We are a toy brand and need a battery walking dinosaur, a Tyrannosaurus, for children of three and up. It is sold in a window carton and has to be understood without instructions. Once switched on, it walks on two legs over a table or hard floor. It opens its mouth, turns its head and swings its tail in a curve, not like a stick. It also roars and lights its eyes and mouth. A child must be able to stop it with one movement.

Children will grab it while it runs. A held leg, mouth or tail must not break it, and the mouth must not bite. Nothing may come off that could be swallowed, and teeth and claws must not be sharp. The cells may be reached only with a tool, and the fastener must stay on the cover, as EN IEC 62115 asks.

A contract factory will build it on an ordinary hand-assembly line, so putting it together wrongly should be difficult.

| Item | Target or limit |
|---|---|
| Volume | 200,000 a year |
| Size, standing | at most 430 × 125 × 170 mm (length, width, height) |
| Mass with cells | at most 330 g |
| Supply | AA cells, 3 V |
| Power in use | 1.1 W |
| Running time on one set of cells | 4 h |
| Walking speed, hard floor | at least 20 mm/s |
| Closing force at the chin | at most 0.5 N |
| Pull on tail, teeth, arm, leg or foot | 70 N, nothing comes off |
| Push down on the tail's tip | 15 N, no damage |

The designer's answer:

**Standing on one foot**

A two-legged walker stands on one foot for most of each step, so I start there. The ankles sit 33.5 mm either side of the middle plane. Rolling the body over the standing ankle, with its mass some 95 mm up, would take about 19° of lean, which is a waddle. Instead each sole gets two thin prongs that reach inward under the body. The front one passes the middle plane by 9 mm.

I measure from a hip datum with one crankshaft 8 mm ahead and the other 15 mm behind. On the middle plane a sole supports the body from 30 mm ahead of the datum to 19 mm behind. The foot also travels 6 mm each way, which leaves 24 mm ahead and 13 mm behind. My tally puts the centre of mass about 18.5 mm ahead, so the margin is only about 5.5 mm. That is why the cells lie in the belly and the motor above them, both close to the hips.

For the legs I consider one crank with a sliding guide. With the guide 23 mm from the crank, a 6 mm throw tilts the leg by atan(6/23), about 15°, and the sole digs in. Two cranks of 6 mm throw, 23 mm apart, carry a rigid leg in a circle and keep the sole level. The two sides run half a turn apart. The mirrored prongs therefore stay 12 mm from each other's mirrored place and never meet. One crank turn moves the toy 4 × 6 = 24 mm.

**One motor for every motion**

A second motor of the same kind for head and tail would add up to 0.25 A to a budget of 0.36 A. That makes up to 1.8 W against the allowed 1.1 W, so everything hangs on one 130-size motor. Across the body it would need over 37 mm with its shaft, and the gearbox is 29 mm wide inside. It lies lengthwise and drives a crown gear.

The stages are 8:24, 10:30, 10:32 and 10:36, or 104 to 1, at module 0.5. At 6,400 rpm loaded, the cranks turn at 62 rpm. Lifting the body takes 0.29 kg × 9.81 × 6 mm = 17 mN m. The motor gives 0.76 × 104 × 0.6 = 47 mN m at the cranks. The last pinion drives a wheel on each crankshaft, so both turn the same way and stay in step.

A held leg needs a slipping clutch. At the cranks it would take two, and the shafts could lose step. At the motor it would have to slip at under 2 mN m, too fine to hold in production. I put it just before the last pinion: four ridges on a sprung gear, slipping at about 35 mN m, or 110 mN m at the cranks after friction. A held foot then feels about 110/6 = 18 N.

Each crankshaft also carries an eccentric of 2 mm throw. The front one slides a long link through the neck. The link's pin stands 12.7 mm off the neck's axis and turns the head about 9° each way. A post on the same link pushes the jaw open. Only a light spring closes it, with about 0.2 N at the chin. The rear eccentric swings the tail's first ring about 11.5° each way. A one-piece tail would be the stick that the brief rules out, so three more pieces follow freely on pegs.

**Hands on it**

The tail's link pin runs between two thin leaves moulded in the first ring. They should give way at under 3 N when the tail is forced. A 15 N push on the tip is worst at the last joint. It acts 83 mm behind that joint, whose pegs bear about 10 mm apart: 15 × 83/10 = 125 N on each. Pegs of 4.2 mm, bearing over about 1.45 mm of their length, take that at 125/(4.2 × 1.45) = 21 MPa. A straight 70 N pull at the tip is easier, with about 65 N on the most loaded peg.

A leg pulled outward loads two crank pins. Each crank has a 21 mm flange behind an 18 mm hole in the flank, so it cannot leave its shaft while the torso is shut. Washer-head screws hold the leg on the pins. The foot's tongue is clamped between the leg halves with a screw through it: 70/(2.3 × 2.1) = 14 MPa of bearing pressure.

The jaw hangs on two 2.6 mm pins. The throat behind it is thickened from 1.6 to 2.9 mm, because a pull on the head goes through there.

**Skin, works and electrics**

A blow-moulded skin would save seams but could not carry bosses, pegs and bearings inside. At this volume I injection mould it 1.6 mm thick, in ABS, but the two head halves in the stronger PC/ABS. Trunk and tail split on the middle plane, with 3° of draft on the skin. Scales and folds are cut into the cavities and fade toward the seams. The jaw, feet and arms each need one slide.

Teeth, tongue and arms are hard PVC with rounded tips. Gears alternate between acetal and nylon. The links are glass-filled nylon, because the neck's has to carry rough handling. Crankshafts are 3 mm hexagon steel bar, so wheels, eccentrics and cranks press on without loose keys. Cell contacts are stamped brass.

Motor, speaker, switch, lamps, axles, screws and the door's threaded insert are bought. The two AA cells lie side by side behind a belly door with a tab at one end and one screw at the other. The screw's thread is run through a tapped hole in the door. Its 1.7 mm waist then floats there, so it stays with the door.

A resettable fuse and a transistor feed motor and sound chip. The slide switch under the chest carries only the transistor's gate. Twelve soldered leads of 0.9 mm run clear of the cranks. Forks on either side of the neck hold the lamp pair, with slack between them.

**Putting it together**

The gearbox lid lies in a nest with two timing pins. These pass through the eccentrics and then the wheels, which sets both shafts to the tooth. A flat on each hub lets a crank go home one way only. The clutch is built aside on its axle, so no loose spring sits in the open gearbox.

The right torso half lies open side up and takes speaker, tray, board, gearbox and tail. The left half closes over them, and five screws go in from the right. Collar, head and legs follow, then cells and door. The tail pieces and thighs are cemented, so they are replaced whole. The owner opens only the battery door.

**What the targets get**

- Volume: every made piece suits series tooling; not costed.
- Size: met, about 386 × 110 × 150 mm, and 156 mm high at the top of a step.
- Mass: met on an estimate of 290 g; to be weighed.
- Supply and power: two AA cells give the 3 V. 0.36 A × 3 V = 1.08 W lies only 2% under 1.1 W, on an estimated current; if it measures higher, the sound must draw less.
- Running time: 0.36 A × 4 h = 1.44 Ah, near what alkaline cells give at this draw; to be tested.
- Speed: met by calculation at 3 V, 24 × 62/60 = 25 mm/s without foot slip, but missed on worn cells. By 3 × 20/25 = 2.4 V at the latest, about halfway through the cells, it is down to 20 mm/s, so all four hours are to be tested. With about 1 V left in each cell I expect 25 × 2/3 = 17 mm/s at most. Faster gearing would take more than 1.1 W and shorten the running time, so I need your answer before the gear moulds are cut: may the toy walk below 20 mm/s for half its running time or more?
- Closing force: met by calculation. With the mouth wide open the spring gives about 1 N, so 1 × 11/60 = 0.2 N at the chin.
- 70 N pull: to be tested. The throat is the weak spot; I estimate a local peak near 41 MPa, about all that ABS bears for a moment. Both head halves are therefore moulded in PC/ABS, which yields at about 55 MPa, and must pass this pull before release. It costs more and needs a hotter mould.
- 15 N on the tail: the pegs hold by calculation, with 21 MPa of pressure and 16 MPa of bending against about 40 MPa for ABS; the sockets and shells round them are to be tested.
- Cell access: met by the captive screw.
- Held leg: the clutch slips; its wear is to be tested.
- Held mouth: the long link should bend through its stroke at about 10 N; to be tested.
- Held tail: the leaves should give way at under 3 N; to be tested.
- Stopping: met, with one push of the knob under the chest.
- Sharp points: teeth and claws have rounded tips; to be tested.
- Small parts: flanges hold the eyes from behind; teeth and tongue rely on cement, which the 70 N pull must prove.
- Roar and lights: speaker and three lamps are fitted; the board's chip must still be drawn and the roar heard.
- No instructions: the one knob is red but hidden and unmarked, so the chest needs an arrow. The carton isn't drawn yet.
- Wrong assembly: pins and flats time the cranks, but the two eccentrics fit either shaft; one needs another colour.

Two risks stay open. The neck drive has no give: 15 N sideways at the snout, 73 mm from the axis, puts 15 × 73/12.7 = 86 N on the link. I thickened the link's front cheek to 3 mm instead of adding a second clutch, and it must be tested. The bar's bending and buckling at 86 N must be worked out first; if it is too weak, the pin needs leaves like the tail's. The forward balance margin of about 5.5 mm also needs checking on a finished toy; if it tips, the front prongs must reach further ahead.

design.py (build123d, millimetres) builds the pieces and their assembly, and ends with product, the parts list, where each made piece names the folder of its shop programs. Its other words: bodies: what moves as one, the first standing still; joins: how the copies of a body hold; joints: a tree, each at 0 in the pose drawn; holds_by: the pair that keeps a setting, or hand, or load; flexible: thin and springy; stops: copies that meet at the end of a range; loops: pins that close a linkage; couples: gears, screws, belts and cables; followers: pushed along until they touch; springs: their two ends; cables: drawn only; order: each copy with the way it comes from, and how far; show: about six seconds of the product at work; along: threaded on before the wire is fixed; yearly: how many are made in a year; spec: the ratings, loads, sizes and flows of such a product; turn: leaves its place by turning; drives: what moves each axis; balances: it walks, flies, swims or balances. Part 1 of 3:

FILE: design.py
"""Battery walking Tyrannosaurus toy. The nose points to -x, the animal's left side is -y."""

import functools
import math
from bisect import bisect
from itertools import accumulate

from build123d import *


# ---------------------------------------------------------------- sizes: the skin
WALL = 1.6
DRAFT = 3  # of the skin at its parting lines
SPINE_Z = 105  # height at which the trunk's stations are measured
NECK_LEAN = 18
# Head, neck, torso and tail: station, lean of the section, belly, back, half width, height of the widest line, fullness below and above
TRUNK = [
    (-159.5, 0, 117, 131, 8, 123, 3, 2.2),
    (-155, 0, 115, 137, 9, 123, 3, 2.4),
    (-150, 0, 114, 140.5, 10.5, 123, 3, 2.3),
    (-145, 0, 112, 143, 12, 122, 3, 2.3),
    (-138, 2, 110, 144.5, 13, 122, 3, 2.3),
    (-130, 6, 106, 144.5, 15, 122, 3, 2.5),
    (-125, 9, 103, 145, 16.5, 122, 3, 2.8),
    (-121, 12, 101, 148.5, 18, 122, 3, 3.3),
    (-117, 15, 99, 149.5, 19.5, 121, 3, 3.1),
    (-111, NECK_LEAN, 96, 145.5, 21.5, 120, 2.9, 2.6),
    (-103, NECK_LEAN, 92, 141, 22, 117, 2.6, 2.2),
    (-93, NECK_LEAN, 87.5, 135, 21.5, 111, 2.5, 2.1),
    (-85, NECK_LEAN, 84, 128.5, 21.5, 106, 2.4, 2.1),
    (-76, NECK_LEAN, 79, 122, 22, 101, 2.3, 2.1),
    (-68, NECK_LEAN, 74, 120, 23.5, 97, 2.3, 2.1),
    (-58, 15, 66, 121.5, 26.5, 94, 2.2, 2.2),
    (-46, 11, 59, 123.5, 28.5, 92, 2.3, 2.3),
    (-33, 6, 54.5, 125, 28.5, 90, 2.5, 2.3),
    (-18, 2, 53, 125, 27.5, 89, 2.7, 2.3),
    (0, 0, 53, 124, 26.5, 89, 2.8, 2.3),
    (14, 0, 55, 122, 25.5, 90, 2.8, 2.3),  # the belly runs straight under the cells
    (26, 0, 60, 119.5, 24, 92, 2.6, 2.3),
    (38, 0, 69, 116.5, 21, 94, 2.5, 2.3),
    (49, 0, 77, 113.5, 18, 95, 2.4, 2.3),
    (60, 0, 80.5, 111, 16, 95, 2.4, 2.2),
    (82, 0, 82, 106.5, 12.5, 94, 2.3, 2.1),
    (108, 0, 82.5, 102, 9.5, 92, 2.2, 2.1),
    (148, 0, 82.5, 95.5, 6.5, 89, 2.1, 2.1),
    (185, 0, 82, 91, 4.5, 86.5, 2, 2),
    (226, 0, 82.5, 88, 2.7, 85.5, 2, 2),
]
NOSE, TAIL_END, NOSTRIL = TRUNK[0][0], TRUNK[-1][0], (-152.5, 135)
# Swellings (+) and hollows (-) in the side view: x, z, half length, half height, slope, height
TRUNK_SWELLS = [
    (-111.5, 147, 6, 2.8, 5, 5.5),  # brow horn
    (-121, 142.5, 5.5, 1.8, 32, 2.2),  # ridge from snout to brow
    (-136, 141, 11, 1.6, 5, 1.2),  # ridge along the snout
    (-104.5, 140.5, 2.2, 5.5, 22, 2.4),  # ridge behind the eye
    (-114.5, 138, 5.5, 4.5, 0, -2.6),  # eye socket
    (-115, 132.5, 4.5, 1.3, -12, 1),  # lower lid
    (-134, 134.5, 9, 4, -5, -1.8),  # hollow ahead of the eye
    (*NOSTRIL, 4.4, 4.4, 0, 2.2),  # nostril's rim
    (*NOSTRIL, 2.2, 2.6, 0, -3.6),  # nostril
    (-106, 131, 4, 4.5, 0, -1.6),  # temple
    (-108, 122, 9, 2.6, -5, 1.8),  # cheek bone
    (-98, 131, 2, 5, 0, 1.2),  # back of the skull
    (-100, 125.5, 2, 2.6, 0, -1.2),  # ear
    (-136, 124.5, 15, 2.2, -3, 1),  # upper lip
    (-50, 98, 6, 18, 0, 1),  # shoulder blade
    (-40, 80, 4, 10, -20, -0.7),  # flank behind the arm
]
# Folds and seams, as lines in the side view: depth, half width, points
TRUNK_CREASES = [
    (0.45, 0.7, [(-158, 127.6), (-150, 125.4), (-141, 123.2), (-133, 124), (-125, 124.6), (-117, 123)]),  # over the lip
    (0.45, 0.6, [(-153, 139), (-150, 138.2), (-148.3, 135), (-149.5, 131.8), (-153, 130.6)]),  # round the nostril
    (0.45, 0.6, [(-118.6, 139.5), (-119, 136), (-117, 133.8), (-113.5, 133.4), (-110.6, 135.6), (-110.2, 139.5), (-113, 142)]),  # round the eye
    (0.7, 0.8, [(-86.5, 143), (-91.5, 127.5)]),  # behind the skull
    (0.5, 0.9, [(-71, 119), (-78, 100), (-82, 88), (-87, 81)]),  # fold in the collar
    (0.4, 1, [(-46, 119), (-47, 104), (-44, 90), (-45, 80)]),  # ribs
    (0.4, 1, [(-36, 120), (-35, 106), (-33, 92), (-35, 78)]),
    (0.4, 1, [(-26, 121), (-25, 112), (-27, 102)]),
    (0.5, 1.2, [(-42, 72), (-33, 76), (-27, 82)]),  # belly fold
    (0.5, 0.9, [(40, 110), (60, 105), (82, 101.5), (108, 98), (146, 93)]),  # along the tail
]
THROAT_BAND = (-96.5, 7, 1.3)  # the band behind the jaw, which takes a pull on the head, is thicker than the wall: station, half length, by how much
SCUTES = [(-154, 0), (-148, 1.6), (-143, 2.6), (-132, 2.2), (-124, 1.2), (-119, 0.5), (-108, 3), (-90, 3), (-66, 2), (0, 2.2), (60, 2), (120, 1.4),
    (165, 0.5), (180, 0)]  # station, height of the row on the back
SCUTE_PITCH = 7
HIP_FLAT = 21.5  # half width of the torso behind the thighs, which lean on it when a foot is forced sideways
CRANK_Z, FRONT_X, REAR_X, THROW = 87, -8, 15, 6  # crankshafts

# Leg, with its cranks at top or bottom: height, front, back, depth outward and inward of its parting, x of the thickest line
LEG = [
    (22, -5, 10, 6.8, 6, 2.5),
    (26, -3.4, 11, 6.3, 5.6, 4),
    (31, -1, 14, 6, 5.5, 6.5),
    (38, -5, 11.5, 6, 5.5, 3.5),
    (46, -12, 10.5, 7, 5.5, 0),
    (56, -19.5, 2.5, 7.5, 5.5, -8.5),
    (62, -22.5, 2.5, 8, 5.5, -10),
    (68, -23, 11.5, 8.5, 5.5, -7),
    (77, -21.5, 21, 9.5, 6, -2),
    (88, -19, 25, 10, 6, 3),
    (100, -13.5, 21, 8, 5, 5),
    (108, -6.5, 16.5, 5.5, 4, 6),
    (113, -1.5, 13, 4, 3, 6),
]
ANKLE_Z, ANKLE_X, ANKLE_Y, LEG_SPLAY = LEG[0][0], 1.5, 33.5, 5.5  # the parting leans in toward the hip
THIGH_IN = 22.6  # the thigh's flat inner face
LEG_SWELLS = [(4, 85, 2.2, 20, -12, -1.2), (-11, 88, 1.6, 1.6, 0, 0.9), (-16, 63, 5, 6, 0, 1), (4, 46, 4, 7, 25, 1.2), (-1, 39, 2, 9, 45, -0.8),
    (10.5, 31, 3, 3, 0, 0.8)]
LEG_CREASES = [(0.5, 0.8, [(-1, 22), (1.5, 32)])]

# Lower jaw: x, half width, underside, fullness
JAW_TOP = 118
JAW = [(-158.5, 7.5, 107, 3), (-153, 9.5, 102.5, 3), (-146, 11, 100.5, 3), (-135, 13, 100, 3), (-126, 15.5, 100, 3), (-117, 19.5, 98, 2.7),
    (-109, 22, 95.5, 2.5), (-103, 21, 93, 2.4), (-93, 18.5, 92.5, 2.4)]
JAW_SWELLS = [(-121, 0, 4.5, 7, 0, 2.2)]  # dewlap
UPPER_LIP = [(-163, 126), (-157, 124.3), (-150, 122.4), (-141, 120.2), (-133, 121), (-125, 121.6), (-117, 120), (-109, 118.3), (-96, 118.3)]
LOWER_LIP = [(-163, 112.3), (-155, 112.2), (-146, 111.2), (-134, 110.2), (-125, 110.7), (-119, 113.3), (-114, 116.5), (-108, 116.7), (-93, 116.7)]

# Sole: x, inner and outer edge, height
SOLE = [(-32, 13, 26, 3), (-26, 13, 35, 4.2), (-19, 15, 42, 5.6), (-8, 19, 45, 7.5), (3, 22, 43, 10), (13, 22, 37, 12.5), (23, 18.5, 29.5, 11),
    (32.5, 15.5, 24, 8)]
PRONGS = [[(-30, 23), (-31, 8), (-29.5, -8), (-26, -9), (-24.5, 6), (-19, 20)], [(25, 20), (29, 12), (31, 3), (34.5, 3), (34.5, 12), (30.5, 20)]]
PRONG_T = 2.4  # the prongs reach under the centre of mass
TOES = [(-38, 27, 0), (8, 28, 0), (50, 27, -3)]  # angle outward from straight ahead, length, drop at the claw
TOE = [(0, 6, 21.5), (0.25, 5.2, 19), (0.45, 4.8, 15.8), (0.65, 5.2, 14.4), (0.72, 4.8, 13.6), (0.77, 3.8, 12.5), (0.9, 3, 11), (1, 1.5, 7)]  # share of its length, half width, height

# Arm, drawn along the diagonal from shoulder to claws: distance, y of its middle, half width, offset across, half thickness
SHOULDER = (-49, 70.5)
ARM = [(-4.4, 24.3, 3.8, 0, 4), (0, 24.6, 3.9, 0, 4.2), (5, 27.8, 4.1, -1.8, 5), (9, 31, 4.1, -5, 5.4), (13, 33.5, 3.8, -6.5, 4.6),
    (17, 35, 3.3, -3, 4.6), (22, 37, 3.1, 3.5, 4.4), (26, 39, 4.2, 8.5, 4.3), (29, 40, 4.6, 10, 3.8), (32, 40.5, 4.4, 9.5, 2.8)]
FINGER = [(27, 1.9, 9.5, 2.4), (31, 2.2, 9.8, 2.8), (33.5, 2, 8.8, 2.2), (35, 1.5, 7.7, 1.7), (37.5, 1, 5.4, 1.1)]  # distance, half width, offset, half thickness
FINGER_Y = (38.2, 42.8)
ARM_FOLDS, ARM_FOLD, ARM_FOLD_PITCH = (4, 30), 0.3, 2.2  # from where to where the skin is folded, how deep, how close
ARM_PLANE = Plane((SHOULDER[0], 0, SHOULDER[1]), x_dir=(-1, 0, -1), z_dir=(-1, 0, 1))  # z is the mould's pull

# Joints of the trunk: station of the pivot, and the swing each way that its seam is gapped for
NECK_JOINT, COLLAR_JOINT = (-88.5, 9.5), (-73, 2)
TAIL_JOINTS = [(56, 11.5), (77, 4), (103, 4), (143, 4)]
LAP = 3.3  # each shell runs this far past the pivot, and so does the spigot inside it
FLARE, SEAM_GAP, PIVOT_ROOM = 0.7, 0.35, 1.2
# Shells of the trunk: first and last station, joint in front and behind
SHELLS = {
    "head": (NOSE, NECK_JOINT[0] + LAP, None, NECK_JOINT),
    "collar": (NECK_JOINT[0] - LAP, COLLAR_JOINT[0] + LAP, NECK_JOINT, COLLAR_JOINT),
    "torso": (COLLAR_JOINT[0] - LAP, TAIL_JOINTS[0][0] + LAP, COLLAR_JOINT, TAIL_JOINTS[0]),
    **{f"tail {k + 1}": (a[0] - LAP, b[0] + LAP, a, b) for k, (a, b) in enumerate(zip(TAIL_JOINTS, TAIL_JOINTS[1:]))},
    "tail 4": (TAIL_JOINTS[-1][0] - LAP, TAIL_END, TAIL_JOINTS[-1], None),
}
NETS = {"head": (0.8, 90), "collar": (0.8, 70), "torso": (1.1, 84), "tail 1": (1, 36), "tail 2": (1, 30), "tail 3": (1.1, 26), "tail 4": (1.2, 20)}  # step between sections, points round one


def tan(degrees):
    return math.tan(math.radians(degrees))


def sin(degrees):
    return math.sin(math.radians(degrees))


def cos(degrees):
    return math.cos(math.radians(degrees))


def neck(u, v):
    """(x, z) of the place u ahead of the neck's axis and v up along it."""
    return NECK_JOINT[0] - u * cos(NECK_LEAN) + v * sin(NECK_LEAN), SPINE_Z + u * sin(NECK_LEAN) + v * cos(NECK_LEAN)


def on_neck(x, z):
    """The same the other way: (u, v) of a place in the side view."""
    dx, dz = x - NECK_JOINT[0], z - SPINE_Z
    return -dx * cos(NECK_LEAN) + dz * sin(NECK_LEAN), dx * sin(NECK_LEAN) + dz * cos(NECK_LEAN)


def chest(along, depth):
    """(x, z) of the place that far behind the switch knob and that deep inside the chest."""
    return KNOB_AT[0] + along * cos(CHEST_SLOPE) + depth * sin(CHEST_SLOPE), KNOB_AT[1] - along * sin(CHEST_SLOPE) + depth * cos(CHEST_SLOPE)


def at(xz, y=0):
    return xz[0], y, xz[1]


# ---------------------------------------------------------------- sizes: fastenings
SCREW_D, PILOT_D, CLEAR_D, BOSS_D, WELL_D = 2.3, 1.85, 2.5, 4.6, 4.8  # tapping screw 2.3
WELL_WALL, SPIGOT, WELL_FLOOR = 1.15, 1, 2.6
WASHER_HEAD_D, WASHER_SCREW_L = 7, 6
DOWEL_D, DOWEL_HOLE, DOWEL_L, DOWEL_BOSS = 1.9, 2.18, 2.5, 4.1
PIVOT_D, TAIL_PIVOT_D, PIVOT_PLAY = 3, 4.2, 0.25  # 15 N down on the tail's tip puts 20 MPa on its pegs
TORSO_SCREWS = [(-60, 114), (-5, 116.5), (40, 108), (37, 77.5), (-68, 82)]
HEAD_SCREWS = [(-143, 134), (-111, 127.5)]
THROAT_SCREW, THROAT_SEAT = (-99.9, 90.7), 2  # shuts the head round the lower neck peg, under the jaw's swing
THROAT_SCREW_D, THROAT_SCREW_L, THROAT_BOSS_D, THROAT_WELL_D = 2, 8, 4.2, 4.4
COLLAR_SCREWS = [neck(-6.5, 15), neck(-6.5, -6.5)]
SHELL_SCREWS = {"head": HEAD_SCREWS, "collar": COLLAR_SCREWS, "torso": TORSO_SCREWS}
DOWELS = {"tail 1": [(67, 103), (67, 88)], "tail 2": [(86, 94), (94, 93.5)], "tail 3": [(113, 92), (132, 90)], "tail 4": [(153, 89), (180, 86.7)]}

# ---------------------------------------------------------------- sizes: head and neck
EYE_AT, EYE_D, EYE_Y, EYE_SEAT = (-114.7, 137.5), 4.8, 13.9, 9.2
SOUND_HOLES = {"head": [(-96.2, 97, 6, 3.2, 55), (-96.4, 89.6, 3.6, 1.8, 25)], "collar": [(-85.6, 88.9, 4.6, 2.2, 35), (-80, 87, 5.2, 2.6, 60)]}  # x, z, length, width, slope
CHEEK_SEAM, MOUTH_CORNER_R = -99.5, 1.8  # station where the throat band begins, and the round in which the lip meets it
JAW_END = -99  # station of the jaw's rear edge, just inside the band
JAW_HINGE, JAW_PIN_D, JAW_SHUT, JAW_OPEN = (-99, 122), 2.6, -5, 16.5
LEVER_HALF, LEVER_BACK, LEVER_WEB, LEVER_TOP = 4.2, 12.1, 1.4, 27  # the jaw's lever
JAW_SPRING_V, JAW_SPRING_L, SPRING_D = 24, 12.5, 4
PALATE_Z, GUM_Z, PLATE_T = 124.6, 110, 1.6
PALATE = [(-156.8, 0), (-155.8, 4.4), (-153, 7.2), (-146, 9.8), (-138, 11.1), (-130, 12.5), (-123, 14), (-116, 15.9)]  # x, half width
GUM = [(-155.3, 0), (-154.6, 3.6), (-152, 6.3), (-146, 7.8), (-138, 9.2), (-130, 10.9), (-123, 13.1), (-116.5, 15.6)]
UPPER_TEETH = [2.8, 3, 3, 3, 2.6, 2.2, 2.6, 4.2, 4.4, 3, 2, 2]  # height beyond the lip, from the front
LOWER_TEETH = [3.8, 3.8, 3.6, 3.4, 3.2, 3, 3, 3.2, 3.2, 3.4, 3, 2.6]
TOOTH_D, TOOTH_TIP_R, PEG_D = 2.7, 0.75, 2.4
MOUTH_WEB, MOUTH_WEB_T = [(-116, 14.8, 121), (-109, 16.3, 120.6), (-102, 16.4, 119.6)], 1.1  # the skin in the mouth's corner: x, y of its inner face, top
PALATE_PEGS, TONGUE_PEGS, MOUTH_LAMP_X = (-149, -122), (-143, -126), -134
TONGUE = [(-151, 3.6, 6.8), (-145, 4.2, 7), (-136, 5.2, 5.2), (-127, 6.4, 3.6), (-118, 7, 2.4)]  # x, half width, height

# ---------------------------------------------------------------- sizes: gear train
MODULE, SHIFT, BACKLASH = 0.5, 0.35, 0.12
MOTOR_TEETH, CROWN_TEETH, PINION_TEETH, SECOND_TEETH, CLUTCH_TEETH, CRANK_TEETH = 8, 24, 10, 30, 32, 36
RATIO = CROWN_TEETH / MOTOR_TEETH * SECOND_TEETH * CLUTCH_TEETH * CRANK_TEETH / PINION_TEETH ** 3  # 104 to 1
FRONT, REAR, CLUTCH = (FRONT_X, CRANK_Z), (REAR_X, CRANK_Z), ((FRONT_X + REAR_X) / 2, CRANK_Z)
SECOND = (CLUTCH[0], CRANK_Z + MODULE * (CLUTCH_TEETH + PINION_TEETH) / 2)
CROWN_WAY, CROWN_REACH = 150, MODULE * (SECOND_TEETH + PINION_TEETH) / 2
CROWN = (SECOND[0] + CROWN_REACH * cos(CROWN_WAY), SECOND[1] + CROWN_REACH * sin(CROWN_WAY))
MOTOR_X, MOTOR_Y, MOTOR_Z = CROWN[0] - 13, -4, CROWN[1]  # middle of the can's front
MOTOR_D, MOTOR_FLATS, MOTOR_L, MOTOR_BOSS_D, MOTOR_SHAFT_L = 20.1, 15.1, 25, 6.15, 10  # 130-size motor
MOTOR_BLOCK, MOTOR_TAG = (8.5, 1.4, 4.8), (6, 2.3)  # its terminal block's width, height and length; the tags' tips, aside and over the flat
MOTOR_PINION_AT, MOTOR_PINION_L = 4.5, 4.5
CROWN_Y, SECOND_Y, CLUTCH_Y, LAST_Y = (-2.4, -1.2, 0, 3.8), (0.6, 3, 7), (4, 6.6), (6.65, 8.5, 12.3)  # where each gear's faces lie along its axle
WHEEL_Y = (8.9, 11.9)
AXLE_D, AXLE_L, POST_D = 2, 30, 4.2
GEAR_BORE, PRESS_BORE, END_PLAY, RUNNING_PLAY = AXLE_D + 0.15, AXLE_D - 0.06, 0.15, 0.2  # gears, axles and bearings are greased
SHAFT_AF, SHAFT_GRIP, SHAFT_L, HUB_D, HUB_END = 3, 0.09, 42.5, 5.6, 17.3  # hexagon crankshafts
KEY_FLAT, KEY_L = 2.3, 1.2  # a flat on each hub's end lets its crank go home one way only
SLEEVE_D, SLEEVE_BORE, SLEEVE_END = 5.7, 3.6, -0.5  # wheel and eccentric are pressed on until their sleeves meet
TIMING_R, TIMING_D = 4.5, 1.6  # above each shaft a pin of the assembly nest passes through lid, eccentric and wheel
CLUTCH_SPRING_L, DETENT, CLUTCH_COLLAR_D, CLUTCH_COLLAR_L = 8, 0.7, 4.8, 4
ECCENTRIC_D, STROKE = 9.6, 2
LINK_Y, LINK_T, LINK_W, TAIL_PIN_D, NECK_PIN_D = -12.7, 3, 3.5, 3, 4.2
NECK_BAR_W, TAIL_BAR = 4.5, (CRANK_Z - 3.5, CRANK_Z + 1.8)
YOKE = ((ECCENTRIC_D + RUNNING_PLAY) / 2, ECCENTRIC_D / 2 + STROKE + 0.1, 1.6)  # half width and half height of its window, its rim
NECK_BAR_V, NECK_PIN_U = on_neck(*FRONT)[1] - YOKE[1] - YOKE[2], 10.2
NECK_CHEEKS, NECK_YOKE_R = (1.6, 3), 4.5  # the neck yoke's cheeks, behind and ahead, and its window's corners; they bear a head that is turned by hand
NECK_SLOT_V, NECK_SLOT_Y, NECK_SLOT_WEB = (10.2, 15.6), LINK_Y - 1.8, 1.9  # the head's slot: lower and upper face, centre of its round end, its webs
NECK_SLOT_FLARE = (0.3, 1.8)  # by how much it widens at its lower face, and over what height
NECK_SHOULDER_GAP = 0.8  # between that slot and the link's shoulders
PUSHER_U, PUSHER_V, PUSHER_Y = 11.1, 21.2, LINK_Y + 1.1  # where the link's post meets the jaw's lever; its root is set in, clear of the skull
TAIL_PIN_X, TAIL_PIN_Y, TAIL_FINGER_Z = TAIL_JOINTS[0][0] + 1.2, -9.8, 93
# Two leaves reach from the tail root's right wall to the link's pin: distance past the middle plane, lower and upper edge
TAIL_LEAF, TAIL_LEAF_T = [(-16, 88.5, 99.3), (0, 93.4, 99.1), (6, 95.2, 99), (11.4, 95.3, 98.9)], 0.92
CASE_IN, CASE_WALL, CASE_SPLIT, MOTOR_FLOOR = 14.5, 1.4, -11, MOTOR_Y + MOTOR_D / 2 + 0.15
CASE_FRONT, CASE_TOP = MOTOR_X - MOTOR_L - 0.15, MOTOR_Z + MOTOR_FLATS / 2 + 0.1
CASE = [(CASE_FRONT, CASE_TOP), (CASE_FRONT, 88), (-9.5, 76.2), (26, 76.2), (26, 96), (14, 103), (2, CASE_TOP)]  # inside
CASE_SCREWS = [(-29, 79), (-18, 114.2), (30, 94)]
CASE_OUT, CASE_PINS, CASE_PIN_D = CASE_IN + CASE_WALL, [(FRONT_X, 105), (13, 101.5), (CLUTCH[0], 78)], 3  # the pins locate the gearbox in the torso
CRANK_PLAY = 0.3  # all round a crank's disc and flange
CRANK_HUB_D, CRANK_FLANGE_D, CRANK_DISC_D, CRANK_PIN_D, CRANK_PIN_END = 7.6, 21, 17.4, 5, 30
CRANK_Y = (CASE_OUT + CRANK_PLAY, 17.8, HIP_FLAT - WALL - CRANK_PLAY, THIGH_IN - RUNNING_PLAY)  # its hub's end, its flange's faces and its disc's face
SHANK_SCREW, ANKLE_SCREW = (-5, 46), (4.3, 27.2)
THIGH_PEGS, THIGH_PEG_D, THIGH_PEG_L = [(4, 103), (-11, 71), (12, 76)], 2.8, 4.5  # no driver reaches behind the thigh, so its pegs and rim are cemented
TENON = (-2.4, -0.3)  # the foot's tongue, outward from the leg's parting
SOCKET_D, SOCKET_Y, SOCKET_FLOOR, ARM_PEG_D, ARM_SWING = 9.4, 19.8, 2.6, 5, 20
ARM_SPRING_L, ARM_PILOT_END = 3.2, 21
ARM_PEG_END = SOCKET_Y - SOCKET_FLOOR - ARM_SPRING_L  # the screw seats on the peg; a spring under its head draws the arm onto the socket's floor with 4 N

# ---------------------------------------------------------------- sizes: cells and electrics
CELL_L, CELL_Y, CELL_Z, CELL_SPRING_L = 50.3, 7.4, 66, 4  # AA (IEC LR6), 14.5 x 50.5 at most
CONTACT_T, TAG_W, TRAY_WALL = 0.3, 4, 1.3
BAY_X, BAY_HALF, BAY_TOP = -35.5, 14.9, 73.5
BAY_END = BAY_X + CELL_L + CELL_SPRING_L + 2 * CONTACT_T
DOOR_SCREW = (BAY_END + 6, 63.4)  # x, height of the screw's seat
# The screw is captive, as EN IEC 62115 asks: its short thread is run through a tapped hole in the door, and then its waist floats in that hole.
DOOR_SCREW_D, DOOR_SCREW_PITCH, DOOR_SCREW_L, WAIST_D, WAIST_L, DOOR_WELL_D = 2.5, 0.45, 8, 1.7, 5, 5.5
INSERT_D, INSERT_L, INSERT_BOSS_D, THREAD_ROOM_D = 3.5, 4, 7, 4.2  # heat-set insert M2.5; the undone thread lies free in the room under it
DOOR_GAP, DOOR_TAB_HALF, DOOR_TAB_L, DOOR_TAB_TOP = 0.2, 4.5, 2.6, 58.9
KNOB_AT, CHEST_SLOPE, KNOB_D, SWITCH_TRAVEL = (-58, 60.3), 29, 4.2, 2
BOARD_L, BOARD_W, BOARD_T, BOARD_DEPTH = 22, 22, 1.2, 9.6
SPEAKER_AT, SPEAKER_Y = (-44, 95), 19
LEAD_D, LAMP_LEADS_Y = 0.9, (7.5, 6)
TORSO_FORK, HEAD_FORK = ((-64, 97), -45), (neck(8.3, 13.2), NECK_LEAN)  # they pinch the lamps' leads on each side of the neck: place, and the leads' lean from upright


# ---------------------------------------------------------------- sculpting
def ease(t):
    t = min(max(t, 0), 1)
    return t * t * (3 - 2 * t)


def read(rows, s):
    """A table's row at s, on curves that pass through the given rows and never overshoot them."""
    s = min(max(s, rows[0][0]), rows[-1][0])
    k = min(bisect([r[0] for r in rows], s), len(rows) - 1) - 1
    h = rows[k + 1][0] - rows[k][0]
    t, out = (s - rows[k][0]) / h, []
    for i in range(1, len(rows[0])):
        a, b, c = ((rows[j + 1][i] - rows[j][i]) / (rows[j + 1][0] - rows[j][0]) for j in (max(k - 1, 0), k, min(k + 1, len(rows) - 2)))
        p, q = (2 * m * b / (m + b) if m * b > 0 else 0 for m in (a, c))
        out.append((1 + 2 * t) * (1 - t) ** 2 * rows[k][i] + t * (1 - t) ** 2 * h * p + t * t * (3 - 2 * t) * rows[k + 1][i] + t * t * (t - 1) * h * q)
    return out


def stations(start, end, step, noses=(0, 0)):
    """Places for a loft's sections, each with the share of its full size; an end with a nose closes round over that depth."""
    a, b = start + noses[0], end - noses[1]
    turns = [[85 * k / n for k in range(1, n + 1)] for n in (max(round(2.2 * d / step), 5) if d else 0 for d in noses)]
    count = max(round((b - a) / step) - 2, 4)
    count += (1 - count - sum(map(len, turns))) % 6  # 6 n + 2 sections loft to a plain cubic surface
    return [*((a - noses[0] * sin(t), cos(t)) for t in turns[0][::-1]), *((a + (b - a) * k / count, 1) for k in range(count + 1)),
        *((b + noses[1] * sin(t), cos(t)) for t in turns[1])]


def arch(low, high, depth, crown, n_low, n_high, count, draft=DRAFT):
    """Half a section as evenly spaced (across, out) points from rim to rim: a superellipse, drafted at both rims."""
    fine = []
    for k in range(241):
        c, s = cos(180 * k / 240), sin(180 * k / 240) if k < 240 else 0
        reach, n = (crown - low, n_low) if c > 0 else (high - crown, n_high)
        out = depth * s ** (2 / n)
        fine.append((crown - math.copysign((reach - min(tan(draft) * out, 0.5 * reach)) * abs(c) ** (2 / n), c), out))
    run = [0, *accumulate(math.dist(a, b) for a, b in zip(fine, fine[1:]))]
    spots = [(bisect(run, s := run[-1] * k / count) - 1, s) for k in range(1, count)]
    return [fine[0], *(tuple(p + (q - p) * (s - run[i]) / (run[i + 1] - run[i]) for p, q in zip(fine[i], fine[i + 1])) for i, s in spots), fine[-1]]


def swell(swells, x, z, wall=0):
    """How far the swellings stand out at a place; with wall, how far the room inside may follow them."""
    if wall:
        return min(swell(swells, x + 0.8 * wall * cos(t), z + 0.8 * wall * sin(t)) for t in range(0, 360, 60))
    return sum(h * math.exp(-(((x - a) * cos(t) + (z - b) * sin(t)) / p) ** 2 - (((z - b) * cos(t) - (x - a) * sin(t)) / q) ** 2)
        for a, b, p, q, t, h in swells if abs(x - a) < 3 * max(p, q))


def distance(line, x, z):
    def to(a, b):
        t = min(max(((x - a[0]) * (b[0] - a[0]) + (z - a[1]) * (b[1] - a[1])) / math.dist(a, b) ** 2, 0), 1)
        return math.dist((x, z), (a[0] + t * (b[0] - a[0]), a[1] + t * (b[1] - a[1])))
    return min(map(to, line, line[1:]))


def crease(creases, x, z):
    return -sum(depth * math.exp(-(distance(line, x, z) / half) ** 2) for depth, half, line in creases)


def wrinkle(along, across, pitch):
    """Wavy folds a pitch apart, between -1 and 0."""
    return -sin(180 * (along + 0.3 * pitch * sin(31 * across + 17 * along)) / pitch) ** 4 * (0.7 + 0.3 * sin(43 * across - 29 * along))


def pebble(a, b, pitch):
    """Scales in staggered, slightly uneven rows, between -1 in the furrows and 0."""
    row, column = round(b / pitch), round(a / pitch)
    near = sorted(math.dist((a / pitch, b / pitch), (i + j % 2 / 2 + 0.2 * sin(137 * i + 71 * j), j + 0.2 * sin(59 * i + 113 * j)))
        for i in range(column - 2, column + 2) for j in range(row - 1, row + 2))
    return ease((near[1] - near[0]) / 0.45) - 1


def carve(points, relief, draft=DRAFT):
    """Half a section with relief(across, out, way round) laid on it, and kept free of undercuts."""
    run, out = [0, *accumulate(math.dist(a, b) for a, b in zip(points, points[1:]))], []
    for k, (v, w) in enumerate(points):
        a, b = points[max(k - 1, 0)], points[min(k + 1, len(points) - 1)]
        h = relief(v, w, run[k] - run[-1] / 2) / math.dist(a, b)
        out.append([v - h * (b[1] - a[1]), w + h * (b[0] - a[0]) if w else 0])
    for way, order in ((1, out), (-1, out[::-1])):
        for a, b in zip(order[:len(out) // 2], order[1:]):
            b[0] = way * max(way * b[0], way * a[0] + tan(draft) * abs(b[1] - a[1]))
    return out


def curve(points):
    n = len(points) - 3
    return Edge.make_bspline(points, [0, 0, 0, *range(n + 1), n, n, n], 3)


def half_body(sections):
    """A loft through half sections whose rims lie in one plane, closed by flat faces."""
    a, b, c = (Vector(p) for p in (sections[0][0], sections[len(sections) // 2][-1], sections[-1][0]))
    parting = Plane(a, x_dir=c - a, z_dir=(c - a).cross(b - a))
    axes = [tuple(v) for v in (parting.x_dir, parting.y_dir, parting.z_dir)]
    sections = [[tuple(round(sum((p - q) * d for p, q, d in zip(point, sections[0][0], axis)), 11) for axis in axes) for point in s]
        for s in sections]
    skin = Shell.make_loft([Wire([curve(s)]) for s in sections]).face()
    rims = [Edge.make_line(s[0], s[-1]) for s in (sections[0], sections[-1])]
    ends = [min(skin.edges(), key=lambda e: sum(min((v.center() - p.center()).length for v in e.vertices()) for p in r.vertices())) for r in rims]
    sides = [e for e in skin.edges() if not any(e.is_same(end) for end in ends)]
    solid = Solid(Shell([skin, Face(Wire([*sides, *rims])), *(Face(Wire([e, r])) for e, r in zip(ends, rims))])).fix()
    return solid.transform_shape(parting.reverse_transform)


def seam_gap(joint):
    return SEAM_GAP + 1.5 * LAP * sin(joint[1])


def under_skin(joint, way, depth):
    """The height of the point on a pivot's axis that lies so deep under the back (way 1) or the belly of the shell ahead."""
    before, here, after = (read(TRUNK, joint[0] + step)[1 + (way > 0)] for step in (-0.5, 0, 0.5))
    return here + way * (FLARE - depth * math.hypot(1, after - before))


def seat_z(joint, way):
    return under_skin(joint, way, WALL + seam_gap(joint) + PIVOT_ROOM)


def trunk_sections(start, end, wall, step, count, front=None, rear=None):
    """The left half of the trunk between two stations, or with wall the room inside it. At the joint in front it shrinks to a spigot; at the one behind it flares over the next piece."""
    noses = (0 if front else 7 - wall, 0 if rear else 3 - wall)
    a, b = start + (-0.6 if front else 1) * wall, end + (0.6 if rear else -12) * wall
    out, places = [], stations(a, b, step, noses)
    if rear and not wall:  # closer sections keep the rim smooth
        places[-3:] = [(places[-3][0] + (b - places[-3][0]) * k / 8, 1) for k in range(9)]
    for s, share in places:
        lean, low, high, half, crown, n_low, n_high = read(TRUNK, s)
        rates = [math.hypot(1, p - q) for p, q in zip(read(TRUNK, s + 0.5)[1:4], read(TRUNK, s - 0.5)[1:4])]
        tuck = 1 - ease((s - front[0] - LAP - 0.5) / 4.5) if front else 0
        flare = FLARE * (1 - ease((end - s - 2 * LAP) / 5)) if rear else 0
        gap = seam_gap(front) if front else 0
        low, high, half = (v + way * ((wall + tuck * (WALL + gap)) * r - tuck * FLARE - flare)
            for v, way, r in zip((low, high, half), (1, -1, -1), rates))
        if front:  # round its pegs the spigot is sunk, and square to the pivot
            seat, tilt = 1 - ease((s - front[0] - 2.9) / 4.5), (front[0] - s) * sin(lean) * cos(lean)
            low, high, crown = (v + seat * (z + tilt - v)
                for v, z in ((low, seat_z(front, -1) + 1.05 * wall), (high, seat_z(front, 1) - 1.05 * wall), (crown, read(TRUNK, front[0])[4])))
        tall = share if s > 0 else 1 - 0.6 * (1 - share) ** 2
        sweep = (tan(3.5) * (1 - ease((s - start) / 4))
            if front else tan(3) * (1 - ease((s - start - 6) / 14))) - (tan(rear[1] if rear else 3) * (1 - ease((end - s) / 9)))
        place = lambda z, y: s + (z - SPINE_Z) * tan(lean) + sweep * y
        points = arch(crown + (low - crown) * tall, crown + (high - crown) * tall, half * share, crown, n_low, n_high, count, DRAFT + 4 * (1 - share))
        points = [(z, hip(place(z, y), z, y + ease(y / 7) * swell(TRUNK_SWELLS, place(z, y), z, wall), wall)) for z, y in points]
        if not wall:
            grain = (1 - tuck) * (ease((end - s - 2 * step) / 2.5) if rear else 1)  # the grain fades out at the seams
            scute = read(SCUTES, s)[0] * ease(1.25 * abs(sin(180 * s / SCUTE_PITCH))) * grain * (1 - tuck)
            points = [(z + (z > crown) * scute * math.exp(-(y / min(4.5, half / 3)) ** 2), y) for z, y in points]
            points = carve(points, lambda z, y, way: ease(y / 3) * trunk_relief(s, place(z, y), z, way) * grain)
        else:
            points = [(z, y or -1) for z, y in points]
        out.append([(place(z, y), -y, z) for z, y in points])
    return out


def hip(x, z, y, wall):
    """The flank is flat wherever the thigh sweeps over it."""
    if not -45 < x < 55 or y < HIP_FLAT - wall:
        return y
    front, back = read(LEG, z)[:2]
    outside = math.hypot(max(front - x, x - back, 0), max(z - LEG[-1][0], 0)) - THROW + 1
    return y - (y - HIP_FLAT + wall) * (1 - ease((outside - 0.7 * wall) / 10))


def trunk_relief(s, x, z, way):
    """Scales on the head, folds on neck, chest and back, the throat band and the creases."""
    if s < -99:
        grain = 0.38 * (0.4 + pebble(x, way, 3)) * ease((z - read(UPPER_LIP, x)[0] - 3) / 2) * ease((math.dist((x, z), NOSTRIL) - 4) / 2)
    else:
        back = ease((z - read(TRUNK, s)[2] + 13) / 5) * (1 - ease((s - 42) / 6))
        grain = 0.4 * (0.7 + wrinkle(s, way, 4.2)) * max(1 - ease((s + 35) / 10), back)
    band = THROAT_BAND[2] * math.exp(-((s - THROAT_BAND[0]) / THROAT_BAND[1]) ** 4) * ease((128 - z) / 6) * ease((z - 87) / 8)
    return grain + band + crease(TRUNK_CREASES, x, z)


def leg_y(z):
    """How far the leg's parting lies from the middle plane."""
    return ANKLE_Y - (z - ANKLE_Z) * tan(LEG_SPLAY)


def leg_sections(side, wall, step, count):
    """The left leg's outer (side 1) or inner half, or with wall the room inside it."""
    out, top = [], LEG[-1][0] - wall
    for z, share in stations(ANKLE_Z - 0.6 * wall, top, step, (0, 5 - wall)):
        front, back, outer, inner, crown = read(LEG, z)
        rates = [math.hypot(1, p - q) for p, q in zip(read(LEG, z + 0.5), read(LEG, z - 0.5))]
        depth = outer if side > 0 else min(inner, leg_y(z) - THIGH_IN)
        full = 2.2 if side > 0 else 2.2 + 3 * ease((z - 58) / 14)
        ends = (crown + (v - crown) * share for v in (front + wall * rates[0], back - wall * rates[1]))
        points = arch(*ends, max(depth - wall, 0.4) * share, crown, full, full, count, 2 * DRAFT)
        if side > 0:
            points = [(x, w + ease(w / 4) * swell(LEG_SWELLS, x, z, wall)) for x, w in points]
        if wall:
            points = [(x, w or -1) for x, w in points]
        elif side > 0 or z < 55:
            grain = lambda x, way: 0.6 * (0.45 + wrinkle(z, 0, 2.8)) * (1 - ease((z - 31) / 3)) + 0.28 * wrinkle(z - 0.3 * abs(x - 7), way,
                3.4) * ease((z - 40) / 15) * (side > 0)
            points = carve(points, lambda x, w, way: ease(w / 2.5) * ease((z - ANKLE_Z) / 5) * (grain(x, way) + crease(LEG_CREASES, x, z)))
        sweep = tan(1.5) * (1 - ease((z - ANKLE_Z) / 4)) - tan(3) * (1 - share)
        out.append([(x, -leg_y(z + sweep * w) - side * w, z + sweep * w) for x, w in points])
    return out


def jaw_sections(wall, step, count):
    """The lower jaw up to JAW_TOP, or with wall the room inside it."""
    out = []
    for x, share in stations(JAW[0][0] + wall, JAW[-1][0] + wall, step, (6 - wall, 0)):
        half, low, full = read(JAW, x)
        rates = [math.hypot(1, p - q) for p, q in zip(read(JAW, x + 0.5), read(JAW, x - 0.5))]
        half = (half - wall * rates[0]) * share
        points = arch(-half, half, (JAW_TOP - low - wall * rates[1]) * (1 - 0.3 * (1 - share) ** 2), 0, full, full, count)
        points = [(y, w + ease(w / 7) * swell(JAW_SWELLS, x, y, wall)) for y, w in points]
        if wall:
            points = [(y, w or -1) for y, w in points]
        else:
            points = carve(points, lambda y, w, way: 0.25 * pebble(x, abs(way),
                    3.2) * ease((read(LOWER_LIP, x)[0] - JAW_TOP + w - 2) / 2) * ease((-102 - x) / 2) * share, 1.5)
        out.append([(x + tan(3) * w * (1 - share), y, JAW_TOP - w) for y, w in points])
    return out


def sole_sections(wall, step, count):
    """The left foot's crescent sole, or with wall the room under it."""
    out = []
    for x, share in stations(SOLE[0][0] + 5 * wall, SOLE[-1][0] - 2 * wall, step, (4, 4)):
        inner, outer, high = read(SOLE, x)
        mid, half = -(inner + outer) / 2, ((outer - inner) / 2 - 1.3 * wall) * share
        points = arch(mid - half, mid + half, (high - wall) * (0.4 + 0.6 * share), mid, 2.6, 2.2, count, 2 * DRAFT)
        points = [(y, w or -bool(wall)) for y, w in points]
        out.append([(x - math.copysign(tan(8), x) * w * (1 - share), y, w) for y, w in points])
    return out


def toe_sections(angle, length, drop, wall, step, count):
    """One toe of the left foot with its claw and scutes, or with wall the room under it."""
    out = []
    for s, share in stations(1 + wall, length * (1 - 0.11 * wall), step, (3, 1 + 1.5 * wall)):
        half, high = read(TOE, s / length)
        high += drop * ease(s / length) - wall
        scute = 0 if wall else 0.4 * wrinkle(s, 0, 2.6) * (s < 0.72 * length)
        points = arch(-(half - wall) * share, (half - wall) * share, (high + scute) * (0.7 + 0.3 * share), 0, 3.6, 3.6, count, 5)
        along = lambda w: s - math.copysign(tan(8), s - length / 2) * w * (1 - share)
        out.append([(ANKLE_X - along(w) * cos(angle) - v * sin(angle), -ANKLE_Y - along(w) * sin(angle) + v * cos(angle), w)
                for v, w in ((v, w or -bool(wall)) for v, w in points)])
    return out


def ring(s, y, half, offset, thick, count=16):
    """A section of the left arm: an ellipse, drafted at the mould's parting."""
    upper = arch(y - half, y + half, thick, y, 2.1, 2.1, count // 2)
    return [[tuple(ARM_PLANE.from_local_coords((s, v, offset + way * w))) for v, w in upper] for way in (1, -1)]


def arm_sections():
    out = []
    for s, share in [*stations(ARM[0][0], ARM_FOLDS[0], 1.5, (4, 0))[:-1], *stations(ARM_FOLDS[0], ARM[-1][0], 0.55, (0, 2))[1:]]:
        y, half, offset, thick = read(ARM, s)
        fold = ARM_FOLD * (0.4 + wrinkle(s, 0, ARM_FOLD_PITCH)) * ease((s - ARM_FOLDS[0]) / 3) * ease((ARM_FOLDS[1] - s) / 2)
        out.append(ring(s, y, (half + fold) * share, offset, (thick + fold) * share))
    return out


def finger_sections(y):
    out = []
    for s, share in stations(FINGER[0][0], FINGER[-1][0], 0.8, (0, 0.9)):
        half, offset, thick = read(FINGER, s)
        out.append(ring(s, y, half * max(share, 0.4), offset, thick * max(share, 0.4)))
    return out


@functools.cache
def shell_sections(name, wall):
    start, end, front, rear = SHELLS[name]
    step, count = NETS[name]
    return trunk_sections(start, end, wall, step * (1.5 if wall else 1), count // 2 + 4 if wall else count, front, rear)


@functools.cache
def trunk(name, wall=0):
    """The left half of one of the trunk's shells as a solid, or with wall the room inside it."""
    return half_body(shell_sections(name, wall))


@functools.cache
def belly(wall=0):
    """Both sides of the belly round the battery bay."""
    halves = [[p for p in s[:len(s) // 3] if p[1] <= 0] for s in shell_sections("torso", wall) if -48 < s[0][0] < 40]
    halves = halves[:len(halves) - (len(halves) - 2) % 6]
    halves = [[(s[0][0] if k in (0, len(halves) - 1) else x, y, z) for x, y, z in [*s, (*s[-1][:2], 95)]] for k, s in enumerate(halves)]
    return half_body([[*s[::-1], *((x, -y, z) for x, y, z in s if y)] for s in halves])


@functools.cache
def leg(side, wall=0):
    return half_body(leg_sections(side, wall, 1.6 if wall else 0.7, 22 if wall else 36))


@functools.cache
def jaw(wall=0):
    return half_body(jaw_sections(wall, 1.5 if wall else 0.75, 36 if wall else 84))


# ---------------------------------------------------------------- features that the moulded pieces share
def across(xz, y=0):
    """A plane of the side view at y, facing the animal's right."""
    return Plane(at(xz, y), x_dir=(1, 0, 0), z_dir=(0, 1, 0))


def rod(a, b, d, draft=0):
    """A round post from a to b, d across at a, that widens toward b by its draft."""
    way = Vector(b) - Vector(a)
    plane = Plane(a, z_dir=way, x_dir=Vector(1, 0, 0.4).cross(way))
    return Solid.make_cone(d / 2, d / 2 + way.length * tan(draft), way.length, plane) if draft else Solid.make_cylinder(d / 2, way.length, plane)


def post(xz, y0, y1, d, draft=0):
    return rod(at(xz, y0), at(xz, y1), d, draft)


def grown(points, by):
    """A polygon with every side moved outward."""
    sides = list(zip(points, [*points[1:], points[0]]))
    turn = math.copysign(1, sum(a[0] * b[1] - a[1] * b[0] for a, b in sides))
    normals = [(turn * (b[1] - a[1]) / math.dist(a, b), turn * (a[0] - b[0]) / math.dist(a, b)) for a, b in sides]
    return [tuple(p[i] + by * (m[i] + n[i]) / (1 + m[0] * n[0] + m[1] * n[1]) for i in (0, 1))
        for p, m, n in zip(points, [normals[-1], *normals], normals)]


def rib(points, y0, y1, draft=0.6):
    """A polygon of the side view, drawn from y0 to y1, that widens toward y1 by its draft."""
    return Solid.make_loft([Wire.make_polygon([at(p, y) for p in grown(points, abs(y - y0) * tan(draft))]) for y in (y0, y1)], ruled=True)


def upright(points, z0, z1, draft=0.6):
    """The same for a polygon of the plan."""
    return Solid.make_loft([Wire.make_polygon([(*p, z) for p in grown(points, abs(z - z0) * tan(draft))]) for z in (z0, z1)], ruled=True)


def oblong(a0, a1, b0, b1, frame=lambda a, b: (a, b)):
    return [frame(a0, b0), frame(a1, b0), frame(a1, b1), frame(a0, b1)]


def gusset(tip, root, y0, y1):
    """A web that widens from one polygon of the side view to another."""
    return Solid.make_loft([Wire.make_polygon([at(p, y) for p in points]) for points, y in ((tip, y0), (root, y1))], ruled=True)


def lead_fork(place, lean):
    """A rib whose notch is a little narrower than the leads that are pressed into it."""
    frame = lambda a, b: (place[0] + a * cos(lean) + b * sin(lean), place[1] - a * sin(lean) + b * cos(lean))
    deep, shallow = LAMP_LEADS_Y
    return rib(oblong(-2.3, 2.3, -0.5, 0.5, frame), 1.4 - shallow, -30) - rib(oblong(-0.39, 0.39, -2, 2, frame), -deep - 0.6, 2 - shallow)


def lead_in(a, b, d, size=0.3):
    """The cone that breaks the edge of a hole of d at its mouth a; b lies further in."""
    way = (Vector(b) - Vector(a)).normalized()
    return rod(Vector(a) + way * (size + 0.1), Vector(a) - way * 0.1, d - 0.2, 45)


def tipped(a, b, d, size=0.3, draft=0):
    """A pin from a to its chamfered tip b."""
    way = (Vector(b) - Vector(a)).normalized()
    edge = Vector(b) - way * size
    return rod(a, edge, d, -draft).fuse(rod(edge, b, d - 2 * tan(draft) * (edge - Vector(a)).length, -45))


def pilot(a, b):
    """The cored hole for a tapping screw, from its mouth at a."""
    return rod(a, b, PILOT_D + 0.08, -0.55)


def beyond(point, way):
    """All that lies on that side of a plane."""
    plane = Plane(point, z_dir=way)
    return Solid.make_box(1000, 1000, 500, plane.shift_origin(plane.from_local_coords((-500, -500, 0))))


def within_ends(middle, outer):
    """The middle of a shell's wall, cut off at the shell's drafted open ends."""
    return middle - [beyond(end.center(), end.normal_at()) for end in outer.faces().filter_by(GeomType.PLANE)
        if abs(end.normal_at().Y) < 0.5 and end.area > 30]


@functools.cache
def wall_middle(name):
    return within_ends(trunk(name, WALL / 2), trunk(name))


def axis_point(joint, z):
    """The point of a joint's pivot axis at that height."""
    return joint[0] + (z - SPINE_Z) * tan(read(TRUNK, joint[0])[0]), 0, z


LEFT = Solid.make_box(600, 100, 300, Plane((-300, -100, -50)))  # every shell is drawn as a left half; the right ones are mirrored


def pivot_size(joint):
    """How thick a joint's pegs are, and how deep under the skin their sockets end."""
    return (TAIL_PIVOT_D, WALL - 0.2) if joint in TAIL_JOINTS else (PIVOT_D, WALL + 0.1)


def pivot_pegs(joint):
    """Half of the two pegs that stand up and down from a spigot."""
    d, floor = pivot_size(joint)
    return [tipped(axis_point(joint, seat_z(joint, way) - way * 0.9), axis_point(joint, under_skin(joint, way, floor + END_PLAY)), d) & LEFT
        for way in (-1, 1)]


def pivot_pads(joint):
    """Half of the two pads inside back and belly of the shell ahead."""
    lean, ahead = read(TRUNK, joint[0])[0], pivot_size(joint)[0] / 2 + 1.2
    pad = lambda x, z, way: oblong(-ahead, LAP + 1, 0, 7 * way, lambda u, v: (x + u * cos(lean) + v * sin(lean), z - u * sin(lean) + v * cos(lean)))
    return [rib(pad(*axis_point(joint, seat_z(joint, way) + way * 0.22)[::2], way), 0, -18) for way in (-1, 1)]


def pivot_sockets(joint):
    d, floor = pivot_size(joint)
    return rod(*(axis_point(joint, under_skin(joint, way, floor)) for way in (-1, 1)), d + PIVOT_PLAY)


def wall_y(name, xz):
    """About how far from the middle plane a shell's inner face lies."""
    nearest = sorted((math.dist((x, z), xz), -y) for section in shell_sections(name, WALL) for x, y, z in section)[:4]
    return round(sum(y / (d + 0.1) for d, y in nearest) / sum(1 / (d + 0.1) for d, _ in nearest), 1)


def screw_wells(places):
    """What the cavity's pins take out of the right-hand shell: wells for the heads, and the holes under them."""
    return [post(p, -WELL_FLOOR, -36, WELL_D, 0.6).fuse(post(p, 1.5, -WELL_FLOOR - 1, CLEAR_D)) for p in places]


def sound_holes(name, side):
    """On the right of the head, the throat screw's well stands in place of the small one."""
    holes = SOUND_HOLES.get(name, [])[:1 if (name, side) == ("head", 1) else None]
    return [Solid.make_loft([Wire([Edge.make_ellipse(length / 2 + more, width / 2 + more,
                Plane((x, y, z), x_dir=(cos(slope), 0, sin(slope)), z_dir=(0, 1, 0)))])
                for y, more in ((-wall_y(name, (x, z)) + 3.5, -0.1), (-30, 0.3))], ruled=True)
        for x, z, length, width, slope in holes]

@functools.cache
def half_shell(name, side):
    """A half of the trunk's shell with its pivots and with the bosses that join it to the other half; side is -1 for the left."""
    front, rear = SHELLS[name][2:]
    screws, dowels = SHELL_SCREWS.get(name, []), DOWELS.get(name, [])
    with BuildPart() as bosses:
        add([post(p, 0, -36, BOSS_D if side < 0 else WELL_D + 2 * WELL_WALL, 0.6) for p in screws])
        add([post(p, 0, -36, DOWEL_BOSS if side > 0 else DOWEL_D + 0.6, 0.6) for p in dowels])
        add(wall_middle(name), mode=Mode.INTERSECT)
    with BuildPart() as half:
        add(trunk(name))
        add(trunk(name, WALL) - pivot_pads(rear) if rear else trunk(name, WALL), mode=Mode.SUBTRACT)  # the pads stay standing in the room
        add([bosses.part, *(pivot_pegs(front) if front else [])])
        if side < 0:
            add([*(tipped(at(p, -0.5), at(p, SPIGOT), BOSS_D - 0.3) for p in screws),
                    *(tipped(at(p, -0.5), at(p, DOWEL_L), DOWEL_D) for p in dowels)])
            cuts = [pilot(at(p, SPIGOT + 0.5), at(p, -min(wall_y(name, p) - 2, 15))) for p in screws]
        else:
            cuts = [*screw_wells(screws), *(post(p, 1, -SPIGOT, BOSS_D - 0.3 + RUNNING_PLAY) for p in screws),
                *(post(p, 1, 0.4 - wall_y(name, p), DOWEL_HOLE, -0.6) for p in dowels)]
        add([*cuts, *([pivot_sockets(rear)] if rear else []), *sound_holes(name, side)], mode=Mode.SUBTRACT)
    return half.part


def handed(part, side):
    return part if side < 0 else mirror(part, Plane.XZ)


# ---------------------------------------------------------------- torso
BAY_OUTLINE = [(BAY_X, -BAY_HALF), (BAY_END, -BAY_HALF), (BAY_END, -4.6), (DOOR_SCREW[0] + 4.8, -4.6), (DOOR_SCREW[0] + 4.8, 4.6), (BAY_END, 4.6),
    (BAY_END, BAY_HALF), (BAY_X, BAY_HALF)]


def belly_openings():
    """The battery bay's mouth and the knob's slot, drafted for the core."""
    slot = oblong(-SWITCH_TRAVEL / 2 - KNOB_D / 2 - 0.35, SWITCH_TRAVEL / 2 + KNOB_D / 2 + 0.35, -3, 4, chest)
    return [rib(oblong(BAY_X, BAY_END, 48, 67), -BAY_HALF, 1), rib(oblong(BAY_END - 1, DOOR_SCREW[0] + 4.9, 50, 67), -4.6, 1),
        rib(slot, -KNOB_D / 2 - 0.3, 1)]


def shoulder_keys(swing, reach, y0, y1):
    """The two keys on an arm's peg, swept each way by swing."""
    corner = lambda r, angle, aside: (SHOULDER[0] + r * cos(angle) - aside * sin(angle), SHOULDER[1] + r * sin(angle) + aside * cos(angle))
    flank = lambda angle, way: [corner(r, angle + way * swing, way * 1.3) for r in (1.4, reach)[::-way]]
    return [rib([*flank(angle, -1), corner(reach + 0.2, angle, 0), *flank(angle, 1)], y0, y1, 0) for angle in (135, 315)]


def torso_holes(side):
    """What the cavity's pins form: crank holes, the shoulder's socket, the collar's peg hole and the speaker's grille."""
    holes = [*(post(p, -CASE_OUT, -26, CRANK_DISC_D + 2 * CRANK_PLAY) for p in (FRONT, REAR)),
        post(SHOULDER, -SOCKET_Y, -32, SOCKET_D, 2).fuse(post(SHOULDER, -16, -SOCKET_Y - 1, ARM_PEG_D + RUNNING_PLAY),
            *shoulder_keys(ARM_SWING, 4.45, -16, -SOCKET_Y - 1)), post(COLLAR_PEG, -17, -26, PIVOT_D + RUNNING_PLAY)]
    grille = [SPEAKER_AT, *((SPEAKER_AT[0] + r * cos(t), SPEAKER_AT[1] + r * sin(t)) for r, n in ((4.5, 6), (9, 12))
            for t in range(0, 360, 360 // n))]
    return holes + ([post(p, -22, -33, 2.2) for p in grille] if side > 0 else [])


COLLAR_PEG = axis_point(COLLAR_JOINT, 102)[::2]  # keeps the collar from turning


def hip_frame():
    """Rings and ribs that stiffen the flank where it traps the cranks' flanges, and the sockets for the gearbox's pins."""
    face, bore = -CASE_OUT - 1, CRANK_FLANGE_D + 2 * CRANK_PLAY
    with BuildPart() as frame:
        add([post(p, face, -30, bore + 2.4, 0.6) for p in (FRONT, REAR)])
        add([rib(oblong(x - 0.55, x + 0.55, CRANK_Z, 130), face - 0.1, -30) for x, _ in CASE_PINS[:2]])
        add([rib(oblong(x - 0.55, x + 0.55, 50, CRANK_Z), face - 0.1, -30) for x in (FRONT_X, REAR_X)])
        add([post(p, -CASE_OUT - 0.05, -30, CASE_PIN_D + 2.6, 0.6) for p in CASE_PINS])
        add([post(p, face + 1, -31, bore, -0.55) for p in (FRONT, REAR)], mode=Mode.SUBTRACT)
        add([post(p, -CASE_IN, WALL + 0.2 - HIP_FLAT, CASE_PIN_D + RUNNING_PLAY, -0.55) for p in CASE_PINS], mode=Mode.SUBTRACT)
        add([lead_in(at(p, -CASE_OUT - 0.05), at(p, -30), CASE_PIN_D + RUNNING_PLAY) for p in CASE_PINS], mode=Mode.SUBTRACT)
    return frame.part


def torso_half(side):
    tray_front, tray_back, tray_top = BAY_X - TRAY_WALL - 0.3, BAY_END + TRAY_WALL + 0.3, BAY_TOP + TRAY_WALL + 0.2
    with BuildPart() as fittings:
        add([post(SHOULDER, SOCKET_FLOOR - SOCKET_Y, -32, SOCKET_D + 2.6, 2), hip_frame()])
        add(rib([(tray_front, 68), (tray_front, tray_top), (tray_front + 5, tray_top), (tray_front + 5, tray_top + 1.2),
                    (tray_front - 1.2, tray_top + 1.2), (tray_front - 1.2, 68)], -12, -30))  # brackets for the tray
        add(rib(oblong(tray_back, tray_back + 1.2, 67, 73), -12, -30))
        for way in (-1, 1):  # channels for the board's ends
            end, near, far = way * (BOARD_L / 2 + 0.2), BOARD_DEPTH - 0.15, BOARD_DEPTH + BOARD_T + 0.15
            add(rib(oblong(end - way * 1.4, end + way * 1.1, near - 1.1, far + 1.1, chest), -6, -30))
            add(rib(oblong(end - way * 3, end - way * 0.1, near + 0.1, far - 0.1, chest), -BOARD_W / 2 - 0.1, -5), mode=Mode.SUBTRACT)
        if side > 0:  # seat for the speaker's rim
            add(post(SPEAKER_AT, 1.8 - SPEAKER_Y, -32, SPEAKER_D + 2.2, 0.6))
            add([post(SPEAKER_AT, -SPEAKER_Y, -10, SPEAKER_D + 0.15, 1), post(SPEAKER_AT, -33, -10, SPEAKER_D - 2.6, 0.6)], mode=Mode.SUBTRACT)
            add(lead_fork(*TORSO_FORK))
        add(trunk("torso", WALL / 2), mode=Mode.INTERSECT)
    with BuildPart() as torso:
        add(half_shell("torso", side))
        add(fittings.part)
        add(belly_openings(), mode=Mode.SUBTRACT)
        add(torso_holes(side), mode=Mode.SUBTRACT)
    return handed(torso.part, side)


def make_torso_left():
    return torso_half(-1)


def make_torso_right():
    return torso_half(1)


# ---------------------------------------------------------------- collar and head
def collar_half(side):
    with BuildPart() as collar:
        add(half_shell("collar", side))
        inside = wall_y("collar", COLLAR_PEG)
        add(tipped(at(COLLAR_PEG, -inside - 0.7), at(COLLAR_PEG, 2.6 - inside), PIVOT_D))
    return handed(collar.part, side)


def make_collar_left():
    return collar_half(-1)


def make_collar_right():
    return collar_half(1)


def lip_cut(lip, corners, ys, more, radius=0):
    """A lip's line closed by straight sides, drawn across the head; more moves it up and back at the second y, and radius rounds the lip's rear end."""
    def outline(y, by):
        line = [(x, y, z + by) for x, z in lip]
        rest = [(x + by, y, z) for x, z in corners]
        wire = Wire([Edge.make_spline([Vector(p) for p in line]), *Wire.make_polygon([line[-1], *rest, line[0]], close=False).edges()])
        return wire.fillet_2d(radius, [wire.vertices().sort_by_distance(line[-1])[0]]) if radius else wire
    return Solid.make_loft([outline(ys[0], 0), outline(ys[1], more)], ruled=True)


def mouth():
    """The head's opening, from the nose along the upper lip and down the cheek's seam."""
    seam = lambda z: (CHEEK_SEAM + (z - SPINE_Z) * tan(NECK_LEAN), z)
    return lip_cut([*UPPER_LIP[:-1], seam(UPPER_LIP[-1][1])], [seam(80), (UPPER_LIP[0][0], 80)], (2, -30), 0.5, MOUTH_CORNER_R)


def eye_hole():
    return post(EYE_AT, 1 - EYE_SEAT, -22, EYE_D + 0.05, 0.6)


def jaw_stop():
    """Where the post stands that the lever meets as the mouth shuts."""
    u, v = on_neck(*JAW_HINGE)
    back, up = PUSHER_U - u - 1.2, 12.5
    return neck(u + back * cos(JAW_SHUT) + up * sin(JAW_SHUT), v + up * cos(JAW_SHUT) - back * sin(JAW_SHUT))


def throat_well():
    """The notch under the right throat that takes the screw's head; it opens outward through the skin"""
    (x, z), r, out = THROAT_SCREW, THROAT_WELL_D / 2, 235
    spot = lambda a, b, y: (x + a * cos(out) - b * sin(out), y, z + a * sin(out) + b * cos(out))

    def outline(y, half):
        arc = Edge.make_three_point_arc(spot(0, half, y), spot(-half, 0, y), spot(0, -half, y))
        return Wire([arc, *Wire.make_polygon([spot(0, -half, y), spot(6, -half, y), spot(6, half, y), spot(0, half, y)], close=False).edges()])
    return Solid.make_loft([outline(-THROAT_SEAT, r), outline(-25, r + 0.3)], ruled=True)


def neck_slot():
    """Two ribs, tied by two webs, make a round-ended slot for the neck link's pin. It flares downward, so that a pin that leans under load bears in the ribs' middle."""
    (low, high), (wider, flared) = NECK_SLOT_V, NECK_SLOT_FLARE
    inside, outside = NECK_PIN_D / 2 + 0.12, NECK_PIN_D / 2 + 2.5
    section = [(inside + wider, low), (inside, low + flared), (inside, high), (outside, high), (outside, low)]
    with BuildPart() as slot:
        add([rib(oblong(NECK_PIN_U - inside - 1, NECK_PIN_U + inside + 1, v, v + NECK_SLOT_WEB, neck), NECK_SLOT_Y - 0.2, -30) for v in (low, high - NECK_SLOT_WEB)])
        add(rod(*(at(neck(NECK_PIN_U, v), NECK_SLOT_Y) for v in (low - 1, high + 1)), 2 * inside), mode=Mode.SUBTRACT)
        add([rib([neck(NECK_PIN_U + way * u, v) for u, v in section], LINK_Y + 3.2, -30) for way in (-1, 1)])
    return slot.part
